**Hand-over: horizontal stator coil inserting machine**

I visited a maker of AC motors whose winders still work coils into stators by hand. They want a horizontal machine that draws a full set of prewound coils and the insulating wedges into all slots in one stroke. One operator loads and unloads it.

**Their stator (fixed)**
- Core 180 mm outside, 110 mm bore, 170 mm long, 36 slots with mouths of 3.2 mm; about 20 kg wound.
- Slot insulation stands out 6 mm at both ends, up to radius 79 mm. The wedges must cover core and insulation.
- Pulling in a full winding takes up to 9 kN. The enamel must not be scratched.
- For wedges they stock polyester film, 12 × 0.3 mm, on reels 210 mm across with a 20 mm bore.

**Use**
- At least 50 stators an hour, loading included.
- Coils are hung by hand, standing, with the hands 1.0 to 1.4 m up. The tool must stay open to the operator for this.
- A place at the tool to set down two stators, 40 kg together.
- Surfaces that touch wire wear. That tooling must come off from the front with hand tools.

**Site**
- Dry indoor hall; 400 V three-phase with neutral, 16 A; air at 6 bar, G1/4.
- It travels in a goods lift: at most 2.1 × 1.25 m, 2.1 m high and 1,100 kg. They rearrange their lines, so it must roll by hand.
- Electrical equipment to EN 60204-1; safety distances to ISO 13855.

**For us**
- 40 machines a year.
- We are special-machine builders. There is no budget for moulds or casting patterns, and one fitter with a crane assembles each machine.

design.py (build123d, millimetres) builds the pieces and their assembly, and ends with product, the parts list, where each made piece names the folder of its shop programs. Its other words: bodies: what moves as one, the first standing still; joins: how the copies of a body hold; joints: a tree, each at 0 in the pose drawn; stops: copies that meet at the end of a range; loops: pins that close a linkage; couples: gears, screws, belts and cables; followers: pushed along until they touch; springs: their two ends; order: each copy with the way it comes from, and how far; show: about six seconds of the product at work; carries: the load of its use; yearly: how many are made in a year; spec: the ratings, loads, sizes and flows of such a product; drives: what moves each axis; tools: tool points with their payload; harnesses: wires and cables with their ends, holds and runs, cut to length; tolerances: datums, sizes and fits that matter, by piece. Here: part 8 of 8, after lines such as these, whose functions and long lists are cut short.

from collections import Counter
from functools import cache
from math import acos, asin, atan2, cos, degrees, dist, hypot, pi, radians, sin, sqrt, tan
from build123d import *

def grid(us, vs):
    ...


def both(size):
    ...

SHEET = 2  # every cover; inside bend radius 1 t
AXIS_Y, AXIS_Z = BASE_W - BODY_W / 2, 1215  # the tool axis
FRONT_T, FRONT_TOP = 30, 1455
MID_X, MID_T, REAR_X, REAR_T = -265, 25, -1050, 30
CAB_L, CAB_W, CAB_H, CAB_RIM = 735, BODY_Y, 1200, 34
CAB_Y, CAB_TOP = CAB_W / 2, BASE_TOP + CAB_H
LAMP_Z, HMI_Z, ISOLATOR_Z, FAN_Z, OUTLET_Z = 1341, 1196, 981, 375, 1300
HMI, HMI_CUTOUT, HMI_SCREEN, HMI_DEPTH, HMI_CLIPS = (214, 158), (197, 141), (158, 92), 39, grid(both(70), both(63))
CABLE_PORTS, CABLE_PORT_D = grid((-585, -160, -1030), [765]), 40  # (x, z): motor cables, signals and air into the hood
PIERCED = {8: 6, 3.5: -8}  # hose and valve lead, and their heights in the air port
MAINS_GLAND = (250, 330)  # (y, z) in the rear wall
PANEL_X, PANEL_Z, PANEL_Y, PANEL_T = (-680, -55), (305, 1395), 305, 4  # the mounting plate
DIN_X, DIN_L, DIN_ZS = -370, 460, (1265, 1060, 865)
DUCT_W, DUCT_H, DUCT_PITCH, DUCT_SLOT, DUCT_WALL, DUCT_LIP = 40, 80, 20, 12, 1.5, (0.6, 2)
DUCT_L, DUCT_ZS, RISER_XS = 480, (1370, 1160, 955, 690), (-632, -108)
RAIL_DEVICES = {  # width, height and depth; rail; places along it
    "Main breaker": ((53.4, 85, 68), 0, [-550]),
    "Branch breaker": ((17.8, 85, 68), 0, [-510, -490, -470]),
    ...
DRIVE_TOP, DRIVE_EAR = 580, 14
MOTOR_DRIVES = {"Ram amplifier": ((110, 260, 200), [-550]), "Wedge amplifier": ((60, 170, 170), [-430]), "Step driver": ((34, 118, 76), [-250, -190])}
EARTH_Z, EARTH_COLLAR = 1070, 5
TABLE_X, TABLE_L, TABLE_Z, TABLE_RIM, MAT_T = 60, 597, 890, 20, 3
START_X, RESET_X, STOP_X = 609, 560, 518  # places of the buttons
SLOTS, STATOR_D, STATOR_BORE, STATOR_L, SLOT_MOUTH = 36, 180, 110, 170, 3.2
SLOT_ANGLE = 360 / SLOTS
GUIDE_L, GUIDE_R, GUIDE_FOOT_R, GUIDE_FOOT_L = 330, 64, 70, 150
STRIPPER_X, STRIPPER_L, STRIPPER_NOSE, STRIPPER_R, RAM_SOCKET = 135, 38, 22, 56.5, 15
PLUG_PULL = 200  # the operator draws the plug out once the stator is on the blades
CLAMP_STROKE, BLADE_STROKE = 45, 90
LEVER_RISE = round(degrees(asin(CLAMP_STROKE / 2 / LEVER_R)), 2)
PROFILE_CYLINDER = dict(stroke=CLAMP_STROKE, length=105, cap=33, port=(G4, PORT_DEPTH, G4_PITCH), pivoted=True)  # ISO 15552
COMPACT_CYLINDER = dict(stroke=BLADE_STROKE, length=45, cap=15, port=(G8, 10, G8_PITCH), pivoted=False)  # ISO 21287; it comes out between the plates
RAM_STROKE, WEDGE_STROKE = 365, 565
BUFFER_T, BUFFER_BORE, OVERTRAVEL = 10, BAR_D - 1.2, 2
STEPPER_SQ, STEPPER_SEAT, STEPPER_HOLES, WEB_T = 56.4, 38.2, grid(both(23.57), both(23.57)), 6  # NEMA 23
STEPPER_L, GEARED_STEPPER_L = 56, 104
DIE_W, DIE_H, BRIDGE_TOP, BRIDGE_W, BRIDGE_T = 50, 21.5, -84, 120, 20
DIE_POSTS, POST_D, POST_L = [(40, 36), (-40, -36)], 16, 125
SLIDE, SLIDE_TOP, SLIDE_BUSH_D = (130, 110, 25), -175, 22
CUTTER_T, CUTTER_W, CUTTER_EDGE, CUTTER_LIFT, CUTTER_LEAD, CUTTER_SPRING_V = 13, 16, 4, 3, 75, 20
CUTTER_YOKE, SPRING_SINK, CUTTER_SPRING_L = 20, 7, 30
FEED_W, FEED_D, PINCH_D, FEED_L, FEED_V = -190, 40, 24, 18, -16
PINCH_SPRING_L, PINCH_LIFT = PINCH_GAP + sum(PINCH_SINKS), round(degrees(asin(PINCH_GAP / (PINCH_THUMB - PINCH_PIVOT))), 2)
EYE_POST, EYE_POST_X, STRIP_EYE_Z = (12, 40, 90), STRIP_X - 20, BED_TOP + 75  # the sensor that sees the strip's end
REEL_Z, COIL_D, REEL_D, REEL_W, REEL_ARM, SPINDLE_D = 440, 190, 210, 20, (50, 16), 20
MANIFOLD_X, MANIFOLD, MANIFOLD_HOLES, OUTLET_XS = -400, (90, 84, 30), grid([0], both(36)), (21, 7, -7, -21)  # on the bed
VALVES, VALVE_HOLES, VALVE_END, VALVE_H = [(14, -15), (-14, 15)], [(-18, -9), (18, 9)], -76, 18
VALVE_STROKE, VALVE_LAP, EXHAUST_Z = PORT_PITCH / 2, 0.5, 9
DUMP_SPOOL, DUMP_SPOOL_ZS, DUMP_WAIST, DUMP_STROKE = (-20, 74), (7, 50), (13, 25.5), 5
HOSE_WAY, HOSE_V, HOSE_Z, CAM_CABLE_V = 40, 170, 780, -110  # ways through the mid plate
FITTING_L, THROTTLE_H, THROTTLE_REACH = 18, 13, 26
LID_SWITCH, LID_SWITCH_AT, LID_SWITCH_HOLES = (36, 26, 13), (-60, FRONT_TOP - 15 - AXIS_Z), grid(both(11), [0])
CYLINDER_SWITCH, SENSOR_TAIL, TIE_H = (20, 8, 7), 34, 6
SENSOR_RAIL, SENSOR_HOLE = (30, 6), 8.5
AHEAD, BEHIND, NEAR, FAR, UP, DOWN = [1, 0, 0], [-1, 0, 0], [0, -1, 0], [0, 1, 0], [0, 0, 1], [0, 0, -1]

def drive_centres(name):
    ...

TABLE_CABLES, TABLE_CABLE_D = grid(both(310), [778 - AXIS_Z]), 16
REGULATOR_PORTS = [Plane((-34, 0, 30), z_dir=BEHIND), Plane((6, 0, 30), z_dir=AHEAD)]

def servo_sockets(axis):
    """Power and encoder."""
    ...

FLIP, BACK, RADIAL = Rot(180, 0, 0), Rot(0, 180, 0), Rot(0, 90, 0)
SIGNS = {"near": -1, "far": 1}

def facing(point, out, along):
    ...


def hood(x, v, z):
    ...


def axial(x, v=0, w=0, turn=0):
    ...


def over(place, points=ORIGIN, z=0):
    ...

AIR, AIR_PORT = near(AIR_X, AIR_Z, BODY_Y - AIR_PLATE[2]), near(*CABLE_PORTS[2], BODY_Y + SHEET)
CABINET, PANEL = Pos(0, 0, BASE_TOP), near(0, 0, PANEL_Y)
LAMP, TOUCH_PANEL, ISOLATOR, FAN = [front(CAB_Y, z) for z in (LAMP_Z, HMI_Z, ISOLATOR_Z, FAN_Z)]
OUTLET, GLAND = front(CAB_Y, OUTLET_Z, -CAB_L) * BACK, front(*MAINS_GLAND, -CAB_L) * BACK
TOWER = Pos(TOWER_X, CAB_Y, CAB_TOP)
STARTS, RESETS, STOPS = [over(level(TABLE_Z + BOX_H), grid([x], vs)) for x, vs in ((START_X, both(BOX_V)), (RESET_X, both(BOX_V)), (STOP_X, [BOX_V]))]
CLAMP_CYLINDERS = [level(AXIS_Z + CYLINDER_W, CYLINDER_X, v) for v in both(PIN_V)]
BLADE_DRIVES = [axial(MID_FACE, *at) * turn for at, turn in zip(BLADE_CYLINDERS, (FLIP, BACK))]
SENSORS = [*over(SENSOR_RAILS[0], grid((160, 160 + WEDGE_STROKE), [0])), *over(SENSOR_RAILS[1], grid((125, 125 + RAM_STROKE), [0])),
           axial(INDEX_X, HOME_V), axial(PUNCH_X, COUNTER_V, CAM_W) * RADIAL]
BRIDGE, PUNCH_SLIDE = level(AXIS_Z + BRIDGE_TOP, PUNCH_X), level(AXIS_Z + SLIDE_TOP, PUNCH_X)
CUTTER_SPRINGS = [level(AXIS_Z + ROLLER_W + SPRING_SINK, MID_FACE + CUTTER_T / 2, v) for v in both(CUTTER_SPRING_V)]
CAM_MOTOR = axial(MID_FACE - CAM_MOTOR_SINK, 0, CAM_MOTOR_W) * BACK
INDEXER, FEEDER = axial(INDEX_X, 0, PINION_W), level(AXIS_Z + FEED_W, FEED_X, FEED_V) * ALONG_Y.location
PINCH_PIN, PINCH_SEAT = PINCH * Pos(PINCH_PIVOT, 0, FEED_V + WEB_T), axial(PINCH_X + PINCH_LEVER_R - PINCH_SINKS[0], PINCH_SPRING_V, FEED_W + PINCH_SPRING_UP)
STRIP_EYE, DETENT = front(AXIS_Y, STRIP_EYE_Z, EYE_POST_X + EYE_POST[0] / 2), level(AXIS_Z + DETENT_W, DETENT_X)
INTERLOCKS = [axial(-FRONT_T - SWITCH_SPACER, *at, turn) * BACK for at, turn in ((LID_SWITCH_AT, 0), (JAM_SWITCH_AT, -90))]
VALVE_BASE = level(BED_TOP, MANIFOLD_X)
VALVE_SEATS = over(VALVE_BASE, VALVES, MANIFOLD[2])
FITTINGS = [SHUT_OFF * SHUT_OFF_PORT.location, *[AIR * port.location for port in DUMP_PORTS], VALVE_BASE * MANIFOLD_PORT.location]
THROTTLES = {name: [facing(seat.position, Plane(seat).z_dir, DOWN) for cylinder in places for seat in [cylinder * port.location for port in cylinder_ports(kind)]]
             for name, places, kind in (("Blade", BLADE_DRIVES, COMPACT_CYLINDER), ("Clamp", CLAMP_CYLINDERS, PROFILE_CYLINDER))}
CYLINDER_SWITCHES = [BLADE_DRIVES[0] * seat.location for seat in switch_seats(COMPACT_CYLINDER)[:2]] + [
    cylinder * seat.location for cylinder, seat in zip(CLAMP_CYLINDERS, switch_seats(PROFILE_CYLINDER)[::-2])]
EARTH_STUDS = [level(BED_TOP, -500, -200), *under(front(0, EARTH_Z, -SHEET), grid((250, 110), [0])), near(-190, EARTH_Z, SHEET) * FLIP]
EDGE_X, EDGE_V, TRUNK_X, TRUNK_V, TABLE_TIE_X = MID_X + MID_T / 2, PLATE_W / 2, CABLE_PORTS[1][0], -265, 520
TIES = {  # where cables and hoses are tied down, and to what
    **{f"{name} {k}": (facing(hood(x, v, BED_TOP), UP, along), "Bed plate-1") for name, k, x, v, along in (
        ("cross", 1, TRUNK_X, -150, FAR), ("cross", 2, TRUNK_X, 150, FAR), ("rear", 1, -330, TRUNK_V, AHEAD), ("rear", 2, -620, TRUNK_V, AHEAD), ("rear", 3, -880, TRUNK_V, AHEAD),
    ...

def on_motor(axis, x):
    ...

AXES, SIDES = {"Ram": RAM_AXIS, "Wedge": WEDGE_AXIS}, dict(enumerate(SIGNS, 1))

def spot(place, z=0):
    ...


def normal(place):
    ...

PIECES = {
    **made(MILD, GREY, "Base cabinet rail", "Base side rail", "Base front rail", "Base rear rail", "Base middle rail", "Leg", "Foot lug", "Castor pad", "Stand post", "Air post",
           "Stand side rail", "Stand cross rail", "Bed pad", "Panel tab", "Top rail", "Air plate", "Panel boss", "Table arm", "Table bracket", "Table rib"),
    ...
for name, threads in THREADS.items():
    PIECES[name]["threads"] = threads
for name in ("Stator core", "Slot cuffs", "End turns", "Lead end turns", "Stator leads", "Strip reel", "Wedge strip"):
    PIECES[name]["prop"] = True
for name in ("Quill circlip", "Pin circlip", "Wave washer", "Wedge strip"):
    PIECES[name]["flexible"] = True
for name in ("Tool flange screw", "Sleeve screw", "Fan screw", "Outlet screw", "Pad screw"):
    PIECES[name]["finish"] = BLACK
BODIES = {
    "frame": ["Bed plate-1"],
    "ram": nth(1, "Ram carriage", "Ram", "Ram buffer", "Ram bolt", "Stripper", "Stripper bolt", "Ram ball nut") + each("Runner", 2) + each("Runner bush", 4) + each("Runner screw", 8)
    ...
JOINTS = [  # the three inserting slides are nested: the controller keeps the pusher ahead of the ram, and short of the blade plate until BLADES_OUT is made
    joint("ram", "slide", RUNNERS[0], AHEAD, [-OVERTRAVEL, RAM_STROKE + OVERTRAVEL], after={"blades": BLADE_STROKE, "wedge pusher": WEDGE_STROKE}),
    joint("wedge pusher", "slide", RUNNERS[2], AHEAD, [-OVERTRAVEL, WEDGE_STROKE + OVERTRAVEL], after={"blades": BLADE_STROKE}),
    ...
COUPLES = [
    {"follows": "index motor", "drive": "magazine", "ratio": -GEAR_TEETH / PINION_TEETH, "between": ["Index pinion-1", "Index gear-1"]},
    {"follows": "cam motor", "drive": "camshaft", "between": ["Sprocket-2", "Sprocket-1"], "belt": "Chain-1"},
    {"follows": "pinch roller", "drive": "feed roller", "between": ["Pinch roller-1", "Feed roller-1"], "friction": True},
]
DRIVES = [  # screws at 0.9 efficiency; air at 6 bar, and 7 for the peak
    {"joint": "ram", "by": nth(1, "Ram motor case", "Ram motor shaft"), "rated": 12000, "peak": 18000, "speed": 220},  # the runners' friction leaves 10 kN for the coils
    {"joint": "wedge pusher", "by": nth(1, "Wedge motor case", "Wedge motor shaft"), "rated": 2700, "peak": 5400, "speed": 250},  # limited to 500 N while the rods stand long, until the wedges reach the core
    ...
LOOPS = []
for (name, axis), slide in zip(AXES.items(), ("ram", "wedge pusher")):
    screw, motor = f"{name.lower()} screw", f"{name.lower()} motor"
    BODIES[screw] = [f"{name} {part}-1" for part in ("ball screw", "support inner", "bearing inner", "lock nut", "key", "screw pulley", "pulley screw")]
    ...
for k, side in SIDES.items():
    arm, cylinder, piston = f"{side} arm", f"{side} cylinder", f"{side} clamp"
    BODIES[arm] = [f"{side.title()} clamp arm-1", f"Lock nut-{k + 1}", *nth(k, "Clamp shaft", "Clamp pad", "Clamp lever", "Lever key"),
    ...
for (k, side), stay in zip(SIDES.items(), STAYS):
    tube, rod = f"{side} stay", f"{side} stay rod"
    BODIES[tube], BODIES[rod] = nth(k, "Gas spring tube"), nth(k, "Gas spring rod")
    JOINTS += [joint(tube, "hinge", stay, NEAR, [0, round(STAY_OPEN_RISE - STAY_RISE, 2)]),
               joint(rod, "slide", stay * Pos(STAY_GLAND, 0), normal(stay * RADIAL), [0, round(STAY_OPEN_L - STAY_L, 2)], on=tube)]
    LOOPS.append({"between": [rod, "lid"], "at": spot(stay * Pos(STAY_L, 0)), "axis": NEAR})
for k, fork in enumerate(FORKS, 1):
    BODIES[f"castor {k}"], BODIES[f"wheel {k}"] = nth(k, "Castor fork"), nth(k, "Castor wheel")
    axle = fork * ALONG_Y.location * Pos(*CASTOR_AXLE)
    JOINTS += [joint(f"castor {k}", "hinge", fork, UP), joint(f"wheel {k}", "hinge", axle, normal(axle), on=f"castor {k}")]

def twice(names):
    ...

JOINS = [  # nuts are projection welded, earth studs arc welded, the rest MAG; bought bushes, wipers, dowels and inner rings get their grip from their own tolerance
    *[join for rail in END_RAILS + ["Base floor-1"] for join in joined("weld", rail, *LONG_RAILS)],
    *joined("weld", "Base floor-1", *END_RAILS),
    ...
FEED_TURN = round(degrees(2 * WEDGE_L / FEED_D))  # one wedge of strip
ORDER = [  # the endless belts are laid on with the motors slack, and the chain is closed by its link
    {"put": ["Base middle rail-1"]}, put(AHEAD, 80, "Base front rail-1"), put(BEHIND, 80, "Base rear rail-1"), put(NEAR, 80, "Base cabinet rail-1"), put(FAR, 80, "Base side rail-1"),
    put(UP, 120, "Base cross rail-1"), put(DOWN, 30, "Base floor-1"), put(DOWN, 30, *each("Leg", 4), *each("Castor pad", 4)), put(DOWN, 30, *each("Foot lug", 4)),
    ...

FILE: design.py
# ======== Wiring
# 400 V 3N 16 A: gland, isolator, main breaker, two contactors, ram amplifier (7 A); screened power and encoder cables to the ram motor.
# 230 V 6 A behind the contactors: branch 1 to the wedge amplifier (4 A) and by like cables to its motor; branch 2 to the cam relay, run capacitor and cam motor (1.1 A),
# and to supply 2 (0.7 A).
# 230 V 6 A ahead of them: branch 3 to supply 1.
# Each 230 V load has a way of its own on the neutral block. All wires and cables in the ducts are insulated for 600 V (EN 60204-1, 13.1.3).
# 24 V 5 A, supply 1, with its 0 V earthed: PLC, panel, fan, lamp and the logic of both amplifiers; through the 2 A control breaker: safety relays, IO module, tower,
# sensors, buttons and valves.
# 24 V 5 A, supply 2, with its 0 V earthed: the step drivers, by four-core cables to the steppers.
# Sensors, valves and buttons each have a cable to a terminal block, and go on to the IO module or the PLC. The PLC reaches the panel by Ethernet, each step driver by
# a screened cable of two twisted pairs, and IO module, wedge amplifier and ram amplifier by one EtherCAT line. Over it the PLC reads both encoders, also while the
# slides run down without torque, brings the pusher back in time with the ram before a stroke goes on, and sets the pusher's force limit by its place.
# Emergency stop, lid switch and jam door switch go in series to safety relay 1. Its two contacts, SAFE1 and SAFE2, each hold one contactor; it is reset through their
# mirror contacts. SAFE1 also feeds the cam relay's output. GUARDS tells the PLC of a stop: it drops CAM_RUN and its counts, and after the reset waits for a start from
# the panel, which first homes camshaft and magazine. So a reset moves nothing.
# The start buttons go to safety relay 2 (ISO 13851 type IIIC), whose two contacts pass SAFE1 and SAFE2 on as RUN1 and RUN2. These are the two channels of both
# amplifiers' safe torque off; RUN1 also feeds the output group of the four valve coils, and RUN2 the dump valve. So the tool has torque and air only while both
# buttons are held. Relay 2 closes again only if both amplifiers report their torque off; HANDS only tells the PLC.
# Air 6 bar: regulator, lockable shut-off, dump valve, hose of 8, manifold, two 5/3 valves with exhaust centre, eight hoses of 6, and throttles that meter the air
# going in, so that a vented cylinder doesn't jump.
LEAD_IN = 10  # how far ahead of its slot a branch leaves the bundle in a duct
POWER_DEPTH, CONTROL_DEPTH, FIELD_DEPTH = 18, 40, 32
BUS_X = -330  # the IO module's two sockets
PHASES, SUPPLY, FUSED, COILS = ["L1", "L2", "L3"], ["+24V", "0V"], ["+24VF", "0V"], ["A+", "A-", "B+", "B-"]
CAM_CORES = ["CAM_L", "N", "CAM_AUX", "PE"]
COLOURS = ["brown", "blue", "black", "white", "grey", "pink", "red", "green"]
POWER_COLOURS = ["brown", "black", "grey", "blue"]  # IEC 60445: three phases, then the neutral
SENSED = ["WEDGES_BACK", "WEDGES_OUT", "RAM_BACK", "RAM_OUT", "HOME", "CAM", "BLADES_BACK", "BLADES_OUT", "NEAR_SHUT", "FAR_SHUT", "STRIP"]
SWITCHED = {"blade valve": ["BLADES_ADVANCE", "BLADES_RETURN"], "clamp valve": ["CLAMPS_SHUT", "CLAMPS_OPEN"]}
SAFE, RUN, PULSES = ["SAFE1", "SAFE2"], ["RUN1", "RUN2"], ["STEP+", "STEP-", "DIR+", "DIR-"]
LAMPS, ENCODER = ["RED", "AMBER", "GREEN", "TOWER_0V"], ["5V", "GND", "D+", "D-"]
BUTTONS = {  # contact block, and its nets
    "near": {"near start": (1, ["+24VF", "NEAR_NO", "NEAR_NC"]), "near reset": (3, ["+24VF", "RESET"])},
    "far": {"far start": (2, ["+24VF", "FAR_NO", "FAR_NC"]), "far reset": (4, ["+24VF", "RETURN"]), "stop": (5, ["STOP1A", "STOP1B", "STOP2A", "STOP2B"])},
}
GUARDS = {"lid": ["STOP1B", "STOP2B", "STOP1C", "STOP2C"], "jam door": ["STOP1C", "STOP2C", "STOP1D", "STOP2D"]}  # the cores that they share have twin ferrules
FIELD = {  # nets of the cables that land on each terminal block
    **{net: FUSED + [net] for net in SENSED},
    **{valve: coils + ["0V"] for valve, coils in SWITCHED.items()},
    "dump valve": ["RUN2", "0V"],
    "guards": list(dict.fromkeys(sum(GUARDS.values(), []))),
    **{f"{side} box": list(dict.fromkeys(net for _, nets in blocks.values() for net in nets)) for side, blocks in BUTTONS.items()},
}


def tagged(tag, nets):
    return [f"{tag}_{net}" for net in nets]


def along(place):
    return [round(c, 5) + 0 for c in Plane(place).x_dir]


def end(on, by, place, **more):
    return {"on": on, "by": by, "at": spot(place), "out": normal(place), "row": along(place), **more}


def lead_of(on, point, out, row=AHEAD, by="lead"):
    return end(on, by, facing(point, out, row))


def terminals(copy, way, depth, pitch, by="ferrule", aside=0):
    """A row of terminals on the top or the bottom of a unit on the mounting plate."""
    name, k = copy.split("-")
    if name in MOTOR_DRIVES:
        x, z = MOTOR_DRIVES[name][1][int(k) - 1], DRIVE_TOP
    else:
        (_, height, _), rail, xs = RAIL_DEVICES[name]
        x, z = xs[int(k) - 1], DIN_ZS[rail] + way[2] * height / 2
    return end(copy, by, facing((x + aside, PANEL_Y - depth, z), way, AHEAD), **({"pitch": pitch} if pitch else {}))


def breakout(point, way):
    return {"at": list(point), "along": way}


def tied(d, *names):
    """Cable ties round a bundle d across."""
    return {name: {"tie": f"Tie mount-{list(TIES).index(name) + 1}", "at": spot(TIES[name][0], TIE_H + d / 2), "along": along(TIES[name][0])} for name in names}


def pierced(d):
    """The air port's membrane grips a line d across."""
    return {"membrane": {"by": "Air grommet-1", "at": spot(AIR_PORT * Pos(0, PIERCED[d]), SHEET / 2), "along": FAR}}


def wired(nets, gauge):
    """The first unit that has a net feeds it, from as many pins as it has for it; the others are chained on."""
    pins = {}
    for name, row in nets.items():
        for k, net in enumerate(row, 1):
            pins.setdefault(net, []).append((name, f"{name}.{k}"))
    return [[net, a, b, *gauge(net)] for net, row in pins.items() for (_, a), (_, b) in zip(row, row[nets[row[0][0]].count(net):])]


def cable(kind, d, start, finish, nets, amps, skip=0, colours=COLOURS):
    """Skip is the number of pins at its start that other cables take."""
    cores = [[net, str(k + skip), str(k), "green-yellow" if net == "PE" else colours[k - 1], 0 if net == "PE" else amps] for k, net in enumerate(nets, 1)]
    return {"kind": f"{len(nets)}x{kind} cable", "d": d, "from": start, "to": finish, "cores": cores}


def hose(d, start, finish):
    return {"kind": f"PU hose {d}x{d - 2}", "d": d, "from": start, "to": finish}


def sleeved(*via, cover="spiral"):
    return {"via": list(via), "cover": cover}


def ducted(ends, riser, depth, *taps):
    """Holds and runs down a riser, out into the cross ducts, and through a slot to each end; further runs leave at the taps."""
    riser_x, y = RISER_XS[riser], PANEL_Y - depth
    holds, runs = {}, []

    def fork(name, point, way, via, duct):
        holds[name] = breakout(point, way)
        runs.append({"via": via + [name], "in": duct})
        return [name, 0]

    corners = [[riser_x, y, z] for z in DUCT_ZS]
    holds["riser 2"] = breakout(corners[1], UP)
    for row, feed in ((2, 2), (1, 2), (3, 2), (4, 3)):
        corner, z, via = corners[row - 1], DUCT_ZS[row - 1], [f"riser {feed}", 0]
        if row == 3 or f"riser {row}" in taps:
            via = fork(f"riser {row}", corner, UP, via, ("Power duct-1", "Signal duct-1")[riser])
        elif row != feed:
            via.append(corner)
        served = sorted((abs(e["at"][0] - riser_x), e["at"][0], name) for name, e in ends.items() if 0 < (z - e["at"][2]) * e["out"][2] < 120)
        for _, x, name in served:
            slot, point = f"slot {name}", [x + (LEAD_IN if riser else -LEAD_IN), y, z]
            if name == served[-1][2] and slot not in taps:
                via.append(point)
            elif point != holds[via[0]]["at"]:
                via = fork(slot, point, AHEAD, via, "Power duct-1" if corner in via else f"Duct-{row}")
            runs.append({"via": via + [[x, y, z - ends[name]["out"][2] * DUCT_W / 2], name], "dressed": True})
    return holds, runs


def harness(name, ends, holds, runs, wires=(), cables=(), after="Tower screw-3"):
    return {"name": name, "after": after, "ends": ends, "holds": holds, "runs": runs, "wires": list(wires), "cables": list(cables)}


def earth_ring(k, out):
    return {"on": f"Earth stud-{k}", "by": "ring M6", "at": spot(EARTH_STUDS[k - 1], EARTH_COLLAR), "out": out, "row": normal(EARTH_STUDS[k - 1])}


def isolator_end(way):
    return end("Isolator-1", "ferrule", facing((-48, CAB_Y, ISOLATOR_Z + 34 * way[2]), way, FAR), pitch=10)


def mains_harness():
    y, z = MAINS_GLAND
    ends = {"supply": {"by": "open", "at": [-CAB_L - 120, y, z], "out": AHEAD}, "isolator": isolator_end(DOWN)}
    holds = {"gland": {"by": "Mains gland-1", "at": spot(GLAND, 12), "along": AHEAD}, **tied(13, "floor 1", "floor 2", "wall 1", "wall 2")}
    runs = [["supply", 108, "gland", 290, "floor 1", 282, "floor 2", 315, "wall 1", 252, "wall 2", 255, "isolator"]]
    return harness("Mains", ends, holds, runs, cables=[cable("4", 12.6, "supply", "isolator", tagged("MAINS", PHASES + ["N"]) + ["PE"], 12, colours=POWER_COLOURS)])


def power_gauge(net):
    if net in ("PE", "N"):
        return ("2.5 mm2 green-yellow",) if net == "PE" else ("2.5 mm2 light blue 600 V", 4)
    return ("1 mm2 blue 600 V", 4) if net.startswith("STEP") else ("1 mm2 red 600 V", 4) if net.startswith("BRANCH") else ("2.5 mm2 black 600 V", 11)


def power_harness():
    main, between, live, branch = [tagged(tag, PHASES) for tag in ("MAIN", "K1", "K2", "BRANCH")]
    units = {  # unit, side, depth, pitch, nets
        "earth": ("Earth block-1", DOWN, POWER_DEPTH, 5, ["PE"] * 8),
        "neutral": ("Neutral block-1", UP, POWER_DEPTH, 5, ["N"] * 5),
        "main in": ("Main breaker-1", DOWN, POWER_DEPTH, 17.8, PHASES),
        "main out": ("Main breaker-1", UP, POWER_DEPTH, 17.8, main),
        "k1 in": ("Contactor-1", UP, POWER_DEPTH, 12, main),
        "k1 out": ("Contactor-1", DOWN, POWER_DEPTH, 12, between),
        "k2 in": ("Contactor-2", DOWN, POWER_DEPTH, 12, between),
        "k2 out": ("Contactor-2", UP, POWER_DEPTH, 12, live),
        **{f"branch {k} in": (f"Branch breaker-{k}", UP, POWER_DEPTH, 0, [net]) for k, net in enumerate(live[:2] + main[2:], 1)},
        **{f"branch {k} out": (f"Branch breaker-{k}", DOWN, POWER_DEPTH, 0, [net]) for k, net in enumerate(branch, 1)},
        **{f"supply {k}": (f"Power supply-{k}", DOWN, POWER_DEPTH, 7.5, [net, "N", "PE"]) for k, net in ((2, branch[1]), (1, branch[2]))},
        "step supply": ("Power supply-2", UP, POWER_DEPTH, 7.5, tagged("STEP", SUPPLY)),
        "cam relay": ("Cam relay-1", DOWN, POWER_DEPTH, 10, [branch[1], "CAM_L"]),
        "capacitor": ("Run capacitor-1", DOWN, POWER_DEPTH, 10, ["CAM_L", "CAM_AUX"]),
        "cam": ("Terminal-1", UP, POWER_DEPTH, 4.7, CAM_CORES),
        "bed": ("Terminal-2", UP, POWER_DEPTH, 0, ["PE"]),
        "ram": ("Ram amplifier-1", UP, 72, 10, live + ["PE"]),
        "wedge": ("Wedge amplifier-1", UP, 62, 7.5, [branch[0], "N", "PE"]),
        **{f"step {k}": (f"Step driver-{k}", UP, 30, 5, tagged("STEP", SUPPLY)) for k in SIDES},
    }
    ends = {name: terminals(*row[:4]) for name, row in units.items()}
    x, y, z = ends["neutral"]["at"]
    ends["neutral"]["pins"] = {str(k): [x + u, y + v, z] for k, (u, v) in enumerate(grid((-5, 0, 5), both(4)), 1)}
    holds, runs = ducted(ends, 0, POWER_DEPTH, "slot earth")
    ends |= {"isolator": isolator_end(UP), "shell": earth_ring(2, UP)}
    holds["front"] = breakout((-120, 205, 1120), AHEAD)
    runs += [["slot earth", 135, [-150, 255, DUCT_ZS[1] - DUCT_W / 2], "front"], ["front", 145, "isolator"], ["front", 145, "shell"]]
    nets = {"earth": [], "neutral": [], "isolator": PHASES + ["N", "PE"], **{name: row[4] for name, row in units.items()}, "shell": ["PE"]}
    return harness("Cabinet power", ends, holds, runs, wired(nets, power_gauge) + [["STEP_0V>PE", "step supply.3", "earth.9", "2.5 mm2 green-yellow"]])


def control_harness():
    steps = {name: tagged(name.upper(), PULSES) for name in ("index", "feed")}
    pulses = sum(steps.values(), [])
    units = {
        "supply": ("Power supply-1", UP, CONTROL_DEPTH, 7.5, SUPPLY),
        "bond": ("Earth block-1", UP, CONTROL_DEPTH, 0, ["PE"]),
        "breaker in": ("Control breaker-1", UP, CONTROL_DEPTH, 0, ["+24V"]),
        "breaker out": ("Control breaker-1", DOWN, CONTROL_DEPTH, 0, ["+24VF"]),
        "plc supply": ("PLC-1", UP, CONTROL_DEPTH, 5, SUPPLY + ["GUARDS", "HANDS", "RETURN"]),
        "pulses": ("PLC-1", DOWN, CONTROL_DEPTH, 5, pulses),
        "stop out": ("Safety relay-1", UP, CONTROL_DEPTH, 3.8, FUSED + SAFE + ["GUARDS"]),
        "stop in": ("Safety relay-1", DOWN, CONTROL_DEPTH, 3.8, ["STOP1A", "STOP1D", "STOP2A", "STOP2D", "K2_OPEN"]),
        "hands out": ("Safety relay-2", UP, CONTROL_DEPTH, 3.5, FUSED + SAFE + RUN),
        "hands in": ("Safety relay-2", DOWN, CONTROL_DEPTH, 3.5, ["NEAR_NO", "NEAR_NC", "FAR_NO", "FAR_NC", "WEDGE_OFF", "HANDS"]),
        "outputs": ("IO module-1", UP, CONTROL_DEPTH, 3.8, FUSED + LAMPS + ["SAFE1", "CAM_RUN", "RUN1"] + sum(SWITCHED.values(), [])),
        "inputs": ("IO module-1", DOWN, CONTROL_DEPTH, 3.8, SENSED),
        **{f"coil {k}": (f"Contactor-{k}", UP, CONTROL_DEPTH, 7.5, [f"SAFE{k}", "0V", before, f"K{k}_OPEN"]) for k, before in ((1, "RESET"), (2, "K1_OPEN"))},
        "cam relay": ("Cam relay-1", UP, CONTROL_DEPTH, 5, ["CAM_RUN", "0V"]),
        **{f"terminal {k}": (f"Terminal-{k}", UP, CONTROL_DEPTH, min(5, 19 / len(nets)), nets) for k, nets in enumerate(FIELD.values(), 3)},
        "ram": ("Ram amplifier-1", UP, 92, 3.8, SUPPLY + RUN + ["+24VF", "RAM_OFF"]),
        "wedge": ("Wedge amplifier-1", UP, 82, 3.8, SUPPLY + RUN + ["RAM_OFF", "WEDGE_OFF"]),
        **{name: (f"Step driver-{k}", UP, 52, 3.8, steps[name]) for k, name in ((1, "index"), (2, "feed"))},
    }
    ends = {name: terminals(*row[:4]) for name, row in units.items()}
    ends["bus in"] = terminals("Wedge amplifier-1", UP, 52, 0, "RJ45", DUCT_PITCH) | {"fitted_in_place": True}
    ends["bus out"] = lead_of("IO module-1", spot(PANEL * Pos(BUS_X, DIN_ZS[1] - 20), 77.5), NEAR, by="RJ45") | {"fitted_in_place": True, "keyed": "label"}
    holds, runs = ducted(ends, 1, CONTROL_DEPTH, "riser 1", "riser 4", "slot coil 1")
    ends |= {"tower": lead_of("Tower pole-1", spot(TOWER), DOWN), "lamp": end("Lamp block-1", "ferrule", LAMP * Pos(0, 0, -46) * BACK, pitch=12),
             "fan": lead_of("Fan frame-1", spot(FAN * Pos(38, 60), -16), UP, FAR, "pluggable 3.81 2"),
             "panel": end("Touch panel-1", "pluggable 5.08 2", TOUCH_PANEL * Pos(0, 35, -HMI_DEPTH) * BACK, fitted_in_place=True)}
    holds |= tied(7, "fan tie", "tower tie")
    runs += [sleeved("slot coil 1", 155, [-450, 250, DUCT_ZS[0] + DUCT_W / 2], "tower tie", 85, "tower"), ["riser 1", 170, [RISER_XS[1], 225, DUCT_ZS[0] + 30], "lamp"], ["lamp", 165, "panel"],
             sleeved("riser 4", 210, [-104, 262, 650], "fan tie", 108, "fan"), ["slot inputs", 195, [BUS_X, 250, DUCT_ZS[2] + DUCT_W / 2], [BUS_X, 195, 985], "bus out"]]
    nets = {**{name: row[4] for name, row in units.items()}, "fan": SUPPLY, "lamp": SUPPLY, "panel": SUPPLY, "tower": LAMPS}
    wires = [wire for wire in wired(nets, lambda net: ("0.75 mm2 blue 600 V", 3) if net in SUPPLY + FUSED else ("0.5 mm2 blue 600 V", 0.2)) if wire[0] not in pulses]
    wires.append(["0V>PE", "supply.3", "bond.1", "2.5 mm2 green-yellow"])
    cables = [cable("0.14 screened twisted pair 600 V", 4.8, "pulses", name, cores, 0.02, pulses.index(cores[0])) for name, cores in steps.items()]
    cables.append({"kind": "Cat6 600 V", "d": 5.5, "from": "bus out", "to": "bus in"})
    return harness("Cabinet control", ends, holds, runs, wires, cables)


def panel_harness():
    ends = {"plc": lead_of("PLC-1", spot(PANEL * Pos(-180, DIN_ZS[1]), 77.5), NEAR, by="RJ45"), "panel": end("Touch panel-1", "RJ45", TOUCH_PANEL * Pos(-30, -20, -HMI_DEPTH) * BACK)}
    return harness("Panel link", ends, {}, [["plc", 250, "panel"]], cables=[{"kind": "Cat6", "d": 5.5, "from": "plc", "to": "panel"}])


def bus_harness():
    ends = {name: lead_of(f"{name}-1", spot(PANEL * Pos(x, DIN_ZS[1]), 77.5), NEAR, by="RJ45") | {"keyed": "label"} for name, x in (("PLC", -225), ("IO module", BUS_X))}
    return harness("IO link", ends, {}, [["PLC", 160, "IO module"]], cables=[{"kind": "Cat6", "d": 5.5, "from": "PLC", "to": "IO module"}])


def drive_link():
    ends = {}
    for name in AXES:
        (size, _), (centre,) = MOTOR_DRIVES[f"{name} amplifier"], drive_centres(f"{name} amplifier")
        ends[name] = lead_of(f"{name} amplifier-1", spot(PANEL * Pos(centre[0] + 18, DRIVE_TOP - 60), size[2]), NEAR, by="RJ45") | {"keyed": "label"}
    return harness("Drive link", ends, {}, [["Wedge", 200, "Ram"]], cables=[{"kind": "Cat6", "d": 5.5, "from": "Wedge", "to": "Ram"}])


def door_harness():
    ends = {"shell": earth_ring(3, DOWN), "door": earth_ring(4, DOWN)}
    return harness("Door earth", ends, {}, [["shell", 415, [-90, 70, EARTH_Z - 160], "door"]], [["PE", "shell.1", "door.1", "2.5 mm2 green-yellow flex"]], after="Door hinge pin-2")


def motor_harness():
    x, z = CABLE_PORTS[0]
    ends, cables = {}, []
    for name, plugs, kind, d, amps, depth in (("Ram", ("M23 4", "M17 4"), "1.5", 8.6, 9, 135), ("Wedge", ("M17 4", "M12 4"), "0.75", 6.9, 5, 112)):
        sockets = [on_motor(AXES[name], REAR_X) * BACK * socket.location for socket in servo_sockets(AXES[name])]
        for use, plug, socket, seat in zip(("power", "encoder"), plugs, sockets, ((depth, 10, "ferrule"), (depth + 40, 0, "D-sub 9"))):  # power on screw terminals for 600 V
            ends |= {f"{name} {use} drive": terminals(f"{name} amplifier-1", UP, *seat) | {"keyed": "label"}, f"{name} {use}": end(f"{name} motor case-1", plug, socket)}
        cables += [cable(f"{kind} screened", d, f"{name} power drive", f"{name} power", tagged(name.upper(), "UVW") + ["PE"], amps, colours=POWER_COLOURS),
                   cable("0.25 screened", 5.4, f"{name} encoder drive", f"{name} encoder", tagged(name.upper(), ENCODER), 0.2)]
    runs = [["port", length, name] for name, length in zip(list(ends)[::2], (285, 285, 300, 305))]
    ends |= {"cam terminal": terminals("Terminal-1", DOWN, FIELD_DEPTH, 5), "bed terminal": terminals("Terminal-2", DOWN, FIELD_DEPTH, 0), "bed": earth_ring(1, NEAR),
             "cam motor": lead_of("Cam motor case-1", spot(CAM_MOTOR * Pos(44, 0), -122), NEAR)}
    holds = {"port": breakout((x, CAB_W - 1, z), FAR), **tied(18, "servo 1"), **tied(14, "servo 2")}
    runs += [["port", 91, "cam terminal"], ["port", 105, [-562, 280, 790], "bed terminal"], ["port", 175, "bed"],
             ["port", 590, hood(-420, -150, HOSE_Z), hood(EDGE_X, CAM_CABLE_V, HOSE_Z), "cam motor"], sleeved("port", 245, "servo 1", 275, "servo 2"),
             ["servo 1", 245, "Ram power"], ["servo 1", 240, "Ram encoder"], ["servo 2", 280, "Wedge power"], ["servo 2", 265, "Wedge encoder"]]
    return harness("Motors", ends, holds, runs, [["PE", "bed terminal.1", "bed.1", "2.5 mm2 green-yellow"]], cables + [cable("0.75", 6.2, "cam terminal", "cam motor", CAM_CORES, 1.1)])


def field_harness():
    x, z = CABLE_PORTS[1]
    y, cable_z = PANEL_Y - FIELD_DEPTH, AXIS_Z + TABLE_CABLES[0][1]
    ends = {
        **{f"terminal {k}": terminals(f"Terminal-{k}", DOWN, FIELD_DEPTH, min(5, 19 / len(nets))) for k, nets in enumerate(FIELD.values(), 3)},
        **{net: end(f"Sensor-{k}", "lead", seat * Pos(0, 0, SENSOR_RAIL[1] - SENSOR_TAIL) * FLIP) for k, (net, seat) in enumerate(zip(SENSED, SENSORS), 1)},
        **{net: lead_of(f"Cylinder switch-{k}", Vector(spot(seat, CYLINDER_SWITCH[2] / 2)) + Vector(way) * CYLINDER_SWITCH[1] / 2, way, along(seat))
           for k, (net, seat, way) in enumerate(zip(SENSED[len(SENSORS):], CYLINDER_SWITCHES, twice([NEAR, BEHIND])), 1)},
        **{net: lead_of(f"Solenoid valve-{k}", spot(seat * Pos(VALVE_END, 0), 18), BEHIND, FAR) for k, (net, seat) in enumerate(zip(SWITCHED, VALVE_SEATS), 1)},
        "STRIP": end("Strip sensor-1", "lead", STRIP_EYE * Pos(0, 0, -SENSOR_TAIL) * FLIP),
        "dump valve": lead_of("Dump valve-1", spot(AIR * Pos(-26, 60), 58), DOWN),
        "lid": lead_of("Lid switch-1", spot(INTERLOCKS[0] * Pos(LID_SWITCH[0] / 2, 0), LID_SWITCH[2] / 2), NEAR),
        "jam door": lead_of("Jam door switch-1", spot(INTERLOCKS[1] * Pos(-LID_SWITCH[0] / 2, 0), LID_SWITCH[2] / 2), DOWN),
        **{name: end(motor, "lead", seat * facing((-STEPPER_SQ / 2, 0, 8 - length), BEHIND, FAR))
           for name, motor, seat, length in (("INDEX", "Geared stepper case-1", INDEXER, GEARED_STEPPER_L), ("FEED", "Stepper case-1", FEEDER, STEPPER_L))},
        **{f"{name} driver": end(f"Step driver-{k}", "pluggable 5.08 4", PANEL * Pos(u, v + 20, 86), keyed="coding pins")
           for k, (name, (u, v)) in enumerate(zip(("INDEX", "FEED"), drive_centres("Step driver")), 1)},
    }
    holds = {"port": breakout((x, CAB_W - 1, z), FAR), **tied(16, "near 1"), **tied(14, "near 2", "cross 1", "cross 2"), **tied(12, "near 3", "near 4", "far 1", "far 2"),
             **tied(8, "far 3", "high 1", "rear 1"), **tied(4.5, "high 2", "low 1", "low 2", "rear 2", "rear 3", "home tie", "top tie", "lid tie", "jam tie"),
             **tied(7, "valve tie", "near table 1", "near table 2"), **tied(8.5, "far table 1", "far table 2"), **pierced(3.5)}
    runs = [
        ["port", 360, [-230, 180, 690], "INDEX driver"], ["port", 345, [-180, 180, 690], "FEED driver"],
        sleeved("port", 210, "near 1", 223, "near 2", 91, "near 3", 122, "near 4"),
        ["near 1", 230, hood(-200, -225, 955), "CAM"], ["near 1", 245, hood(-290, -200, 950), "FEED"], ["near 2", 235, "NEAR_SHUT"],
        ["near 3", 135, "BLADES_BACK"], ["near 3", 205, hood(-200, -215, 1255), "BLADES_OUT"], ["near 3", 185, hood(-200, -200, 1265), "home tie", 125, "HOME"],
        ["near 4", 270, hood(-190, -160, 1370), "INDEX"], ["near 4", 135, hood(EDGE_X, -220, 1405), "top tie", 255, hood(-150, -150, 1425), "lid tie", 60, "lid"],
        sleeved("port", 205, "cross 1", 305, "cross 2", 270, hood(-215, 235, 770), "far 1", 143, "far 2"),
        ["far 1", 290, hood(-150, 270, 850), "jam tie", 66, "jam door"],
        ["far 2", 205, hood(EDGE_X, 234, 1115), "far 3"], ["far 2", 285, "FAR_SHUT"], ["far 2", 180, hood(-290, 270, 1100), "WEDGES_OUT"],
        ["far 2", 225, hood(-330, 226, 1085), "low 1", 353, "low 2", 135, hood(-865, 268, 1115), "WEDGES_BACK"],
        ["far 3", 235, "high 1", 355, hood(-560, 225, 1295), "high 2", 165, hood(-895, 268, 1315), "RAM_BACK"], ["high 1", 150, hood(-530, 268, 1315), "RAM_OUT"],
        sleeved("port", 210, "rear 1"), ["rear 1", 293, "rear 2", 263, "rear 3", 200, "membrane", 265, [-1090, 275, 690], [-1160, 262, 645], "dump valve"],
        ["valve tie", 240, hood(-430, -50, STRIP_EYE_Z + 5), "STRIP"],
        ["rear 1", 190, "valve tie"], *[["valve tie", 212 + v - u / 2, hood(u - 520, v - 40, 732), net] for net, (u, v) in zip(SWITCHED, VALVES)],
    ]
    cables = [cable("0.5", 5.7, f"{name} driver", name, tagged(name, COILS), 2.8) for name in ("INDEX", "FEED")]
    last = "port"
    for k, (name, nets) in reversed(list(enumerate(FIELD.items(), 3))):
        block_end, slot = f"terminal {k}", f"slot {k}"
        slot_x, length = ends[block_end]["at"][0], 85
        if name == SENSED[0]:
            slot, length = last, length + DUCT_PITCH
        else:
            holds[slot] = breakout((slot_x + 26, y, z - 5), AHEAD)
            runs.append([last, 60, slot] if last == "port" else {"via": [last, 0, slot], "in": "Field duct-1"})
        runs.append([slot, length, [slot_x, y, z + DUCT_W / 2], block_end])
        size = ("0.34", 5.2 if len(nets) < 8 else 6.8) if name.endswith("box") else ("0.14", 3.5)
        cables += [cable(*size, block_end, to, cores, 0.1, nets.index(cores[0])) for to, cores in (GUARDS if name == "guards" else {name: nets}).items()]
        last = slot
    wires = []
    for (side, sign), start in zip(SIGNS.items(), (["port", 368], ["cross 2", 490])):
        box, v = f"{side} box", sign * TABLE_CABLES[1][0]
        ends[box] = {"by": "strip", "at": hood(RESET_X + 25, sign * 248, TABLE_Z + 5), "along": UP}
        runs += [[*start, hood(-FRONT_T - 10, v, cable_z), hood(10, v, cable_z), f"{side} table 1"], sleeved(f"{side} table 1", 353, hood(380, sign * 300, TABLE_Z - 38), f"{side} table 2", cover="grey sleeve"),
                 [f"{side} table 2", 108, box]]
        for name, (k, nets) in BUTTONS[side].items():
            ends[name] = end(f"Contact block-{k}", "ferrule", (STARTS + RESETS + STOPS)[k - 1] * Pos(0, 0, -46) * FLIP, pitch=8)
            runs.append([box, 95 if name == "stop" else 55, name])
        wires += wired({box: FIELD[box], **{name: nets for name, (_, nets) in BUTTONS[side].items()}}, lambda net: (f"0.34 mm2 {COLOURS[FIELD[box].index(net)]}", 0.1))
    return harness("Field", ends, holds, runs, wires, cables)


def air_harnesses():
    regulator, dump_in, dump_out, manifold = [end(f"Air fitting-{k}", "fitting", seat * Pos(0, 0, FITTING_L)) for k, seat in enumerate(FITTINGS, 1)]
    feed = ["dump", 225, [-1120, 275, 785], "membrane", 220, "air 1", 203, "air 2", 160, "air 3", 214, "manifold"]
    result = [harness("Air link", {"regulator": regulator, "dump": dump_in}, {}, [["regulator", 180, [-1062, 295, 660], "dump"]], cables=[hose(8, "regulator", "dump")]),
              harness("Air feed", {"dump": dump_out, "manifold": manifold}, tied(8, "air 1", "air 2", "air 3") | pierced(8), [feed], cables=[hose(8, "dump", "manifold")])]
    for (side, sign), first in zip(SIGNS.items(), (1, 3)):
        ends, low, high = {}, f"{side} hoses 1", f"{side} hoses 2"
        holds = {"plate": breakout(hood(MID_X - 10, sign * HOSE_V, HOSE_Z - 6), AHEAD), **tied(15, low, high)}
        runs = [["plate", 185, hood(-205, sign * 180, 820), low, 92, high]]
        ways = ([210, hood(-226, sign * 186, 1115)], [250, hood(-150, sign * 190, 1105)], [320], [235])
        for k, (u, way, (kind, n)) in enumerate(zip(OUTLET_XS, ways, grid(THROTTLES, (first, first + 1))), 1):
            ends[f"outlet {k}"] = end("Manifold-1", "fitting", VALVE_BASE * facing((u, sign * MANIFOLD[1] / 2, MANIFOLD[2] / 2), (0, sign, 0), AHEAD))
            ends[f"throttle {k}"] = end(f"{kind} throttle-{n}", "fitting", THROTTLES[kind][n - 1] * Pos(THROTTLE_REACH, 0, THROTTLE_H) * RADIAL)
            runs += [[f"outlet {k}", 185 + 10 * k, "plate"], [high, *way, f"throttle {k}"]]
        result.append(harness(f"{side.title()} hoses", ends, holds, runs, cables=[hose(6, f"outlet {k}", f"throttle {k}") for k in range(1, 5)]))
    return result


HARNESSES = [mains_harness(), power_harness(), control_harness(), panel_harness(), bus_harness(), drive_link(), motor_harness(), field_harness(), *air_harnesses(), door_harness()]

product = {
    "name": "Horizontal stator coil inserting machine",
    "yearly": 40,
    "pieces": PIECES,
    "bodies": BODIES,
    "joins": JOINS,
    "joints": JOINTS,
    "stops": [{"joint": name, "at": end, "between": [f"Runner-{runner}", f"Buffer-{runner + 4 * (end > 0)}"]}
              for name, runner, stroke in (("ram", 1, RAM_STROKE), ("wedge pusher", 3, WEDGE_STROKE)) for end in (-OVERTRAVEL, stroke + OVERTRAVEL)]
             + [{"joint": "pinch lever", "at": PINCH_LIFT, "between": ["Pinch lever-1", "Mid plate-1"]}],
    "loops": LOOPS,
    "couples": COUPLES,
    "drives": DRIVES,
    "followers": [{"joint": "punch", "between": ["Cam follower-1", "Punch cam-1"], "toward": -1}, {"joint": "cutter", "between": ["Cam follower-2", "Cutter cam-1"], "toward": -1},
                  {"joint": "detent", "between": ["Detent ball-1", "Magazine-1"], "toward": -1}],
    "springs": [{"copy": f"{name} spring-{k}", "from": [name.lower(), spot(seat)], "to": ["frame", spot(seat, length)]}
                for name, seats, length in (("Punch", over(PUNCH_SLIDE, DIE_POSTS), BRIDGE_TOP - BRIDGE_T - SLIDE_TOP), ("Cutter", CUTTER_SPRINGS, CUTTER_SPRING_L)) for k, seat in enumerate(seats, 1)]
               + [{"copy": "Pinch spring-1", "from": ["pinch lever", spot(PINCH_SEAT)], "to": ["frame", spot(PINCH_SEAT, PINCH_SPRING_L)]}],
    "tools": [{"on": "Blade holder-1", "at": spot(axial(GUIDE_L + STATOR_L / 2)), "payload_kg": 22}, {"on": "Stripper-1", "at": spot(axial(STRIPPER_X + STRIPPER_L)), "payload_kg": 5}],
    "carries": [{"on": ["Table mat-1"], "newtons": 500}],
    "tolerances": {"together": [["Bed plate", "Mid plate"], ["Bed plate", "Rear plate"], ["Mid plate", "Die bridge"]]},  # aligned and screwed tight, then reamed through both and dowelled
    "order": ORDER,
    "harnesses": HARNESSES,

    "show": [
        {"move": {"feed roller": FEED_TURN, "reel": round(FEED_TURN * FEED_D / COIL_D), "plug": PLUG_PULL}, "seconds": 0.6},
        {"move": {"camshaft": 180 - CUTTER_LEAD}, "seconds": 0.4, "steady": True},
        {"move": {"camshaft": 180, "dump valve": DUMP_STROKE, "clamp valve": VALVE_STROKE}, "seconds": 0.3, "steady": True},
        {"move": {"camshaft": 360, "near clamp": CLAMP_STROKE, "far clamp": CLAMP_STROKE}, "seconds": 0.7},
        {"move": {"magazine": SLOT_ANGLE, "blade valve": VALVE_STROKE}, "seconds": 0.2},
        {"move": {"blades": BLADE_STROKE, "ram": BLADE_STROKE, "wedge pusher": WEDGE_STROKE - RAM_STROKE + BLADE_STROKE}, "seconds": 1.2},
        {"move": {"ram": RAM_STROKE, "wedge pusher": WEDGE_STROKE}, "seconds": 1.3, "steady": True},
        {"move": {"ram": BLADE_STROKE, "wedge pusher": 2 * BLADE_STROKE}, "seconds": 1.6},
        {"move": {"blade valve": -VALVE_STROKE, "clamp valve": -VALVE_STROKE}, "seconds": 0.1},
        {"move": {"blades": 0, "ram": 0, "wedge pusher": 0, "near clamp": 0, "far clamp": 0, "plug": 0}, "seconds": 0.8},
        {"move": {"blade valve": 0, "clamp valve": 0, "dump valve": 0}, "seconds": 0.1},
    ],
    "spec": {
        "grams": 830000,
        "size": [1875, 1120, 1860],
        "volts": 400,
        "watts": 4200,
        "mates": [["Filter regulator-1", "G1/4 port"], ["Near button box-1", "22 hole"], ["Far button box-1", "22 hole"], ["Ram carriage-1", "nut housing 40"],
                  ["Wedge carriage-1", "nut housing 25"], ["Index bracket-1", "NEMA 23 mount"], ["Feed bracket-1", "NEMA 23 mount"]],
        "flows": [{"of": "air", "bar": 6, "in": spot(AIR * REGULATOR_PORTS[0].location, -3), "out": spot(FITTINGS[-1], -4), "bore": 3,
                   "open": {"dump valve": DUMP_STROKE}, "shut": {"dump valve": 0}},
                  {"of": "air", "bar": 6, "in": spot(AIR * REGULATOR_PORTS[0].location, -3), "out": spot(FITTINGS[0], -4), "bore": 3, "open": {"air lockout": 0}, "shut": {"air lockout": 90}},
                  *[{"of": "air", "bar": 6, "in": spot(FITTINGS[-1], -4), "out": spot(VALVE_BASE * Pos(u, 3 - MANIFOLD[1] / 2), MANIFOLD[2] / 2), "bore": 3,
                     "open": {valve: VALVE_STROKE}, "shut": {valve: 0}} for valve, u in zip(("blade valve", "clamp valve"), OUTLET_XS[::2])],
                  *[{"of": "air", "bar": 6, "in": spot(VALVE_BASE * Pos(u, 3 - MANIFOLD[1] / 2), MANIFOLD[2] / 2), "out": spot(VALVE_BASE * Pos(MANIFOLD[0] / 2, v), EXHAUST_Z), "bore": 2,
                     "open": {valve: 0}, "shut": {valve: VALVE_STROKE}} for valve, u, (_, v) in zip(("blade valve", "clamp valve"), OUTLET_XS[::2], VALVES)],
                  *[{"of": "air", "bar": 6, "in": spot(throttles[1] * Pos(THROTTLE_REACH - 3, 0), THROTTLE_H), "out": spot(cylinder, -kind["length"]), "bore": 3}
                    for throttles, cylinder, kind in zip(THROTTLES.values(), (BLADE_DRIVES[0], CLAMP_CYLINDERS[0]), (COMPACT_CYLINDER, PROFILE_CYLINDER))]],
        "work": [{"drive": "ram", "by": "motor", "out": "ram", "travel": RAM_STROKE, "newtons": 10000, "rated": 12000},
                 {"drive": "wedge pusher", "by": "motor", "out": "wedge pusher", "travel": WEDGE_STROKE, "newtons": 1800, "rated": 2700},
                 {"drive": "near clamp", "by": "fluid", "out": "near arm", "travel": 2 * LEVER_RISE, "newtons": 20000, "rated": 630}],
        "loads": [{"on": f"Clamp pad-{k}", "newtons": 5000, "way": AHEAD} for k in SIDES] + [{"on": "Stripper-1", "newtons": 10000, "way": BEHIND}],
    },
}
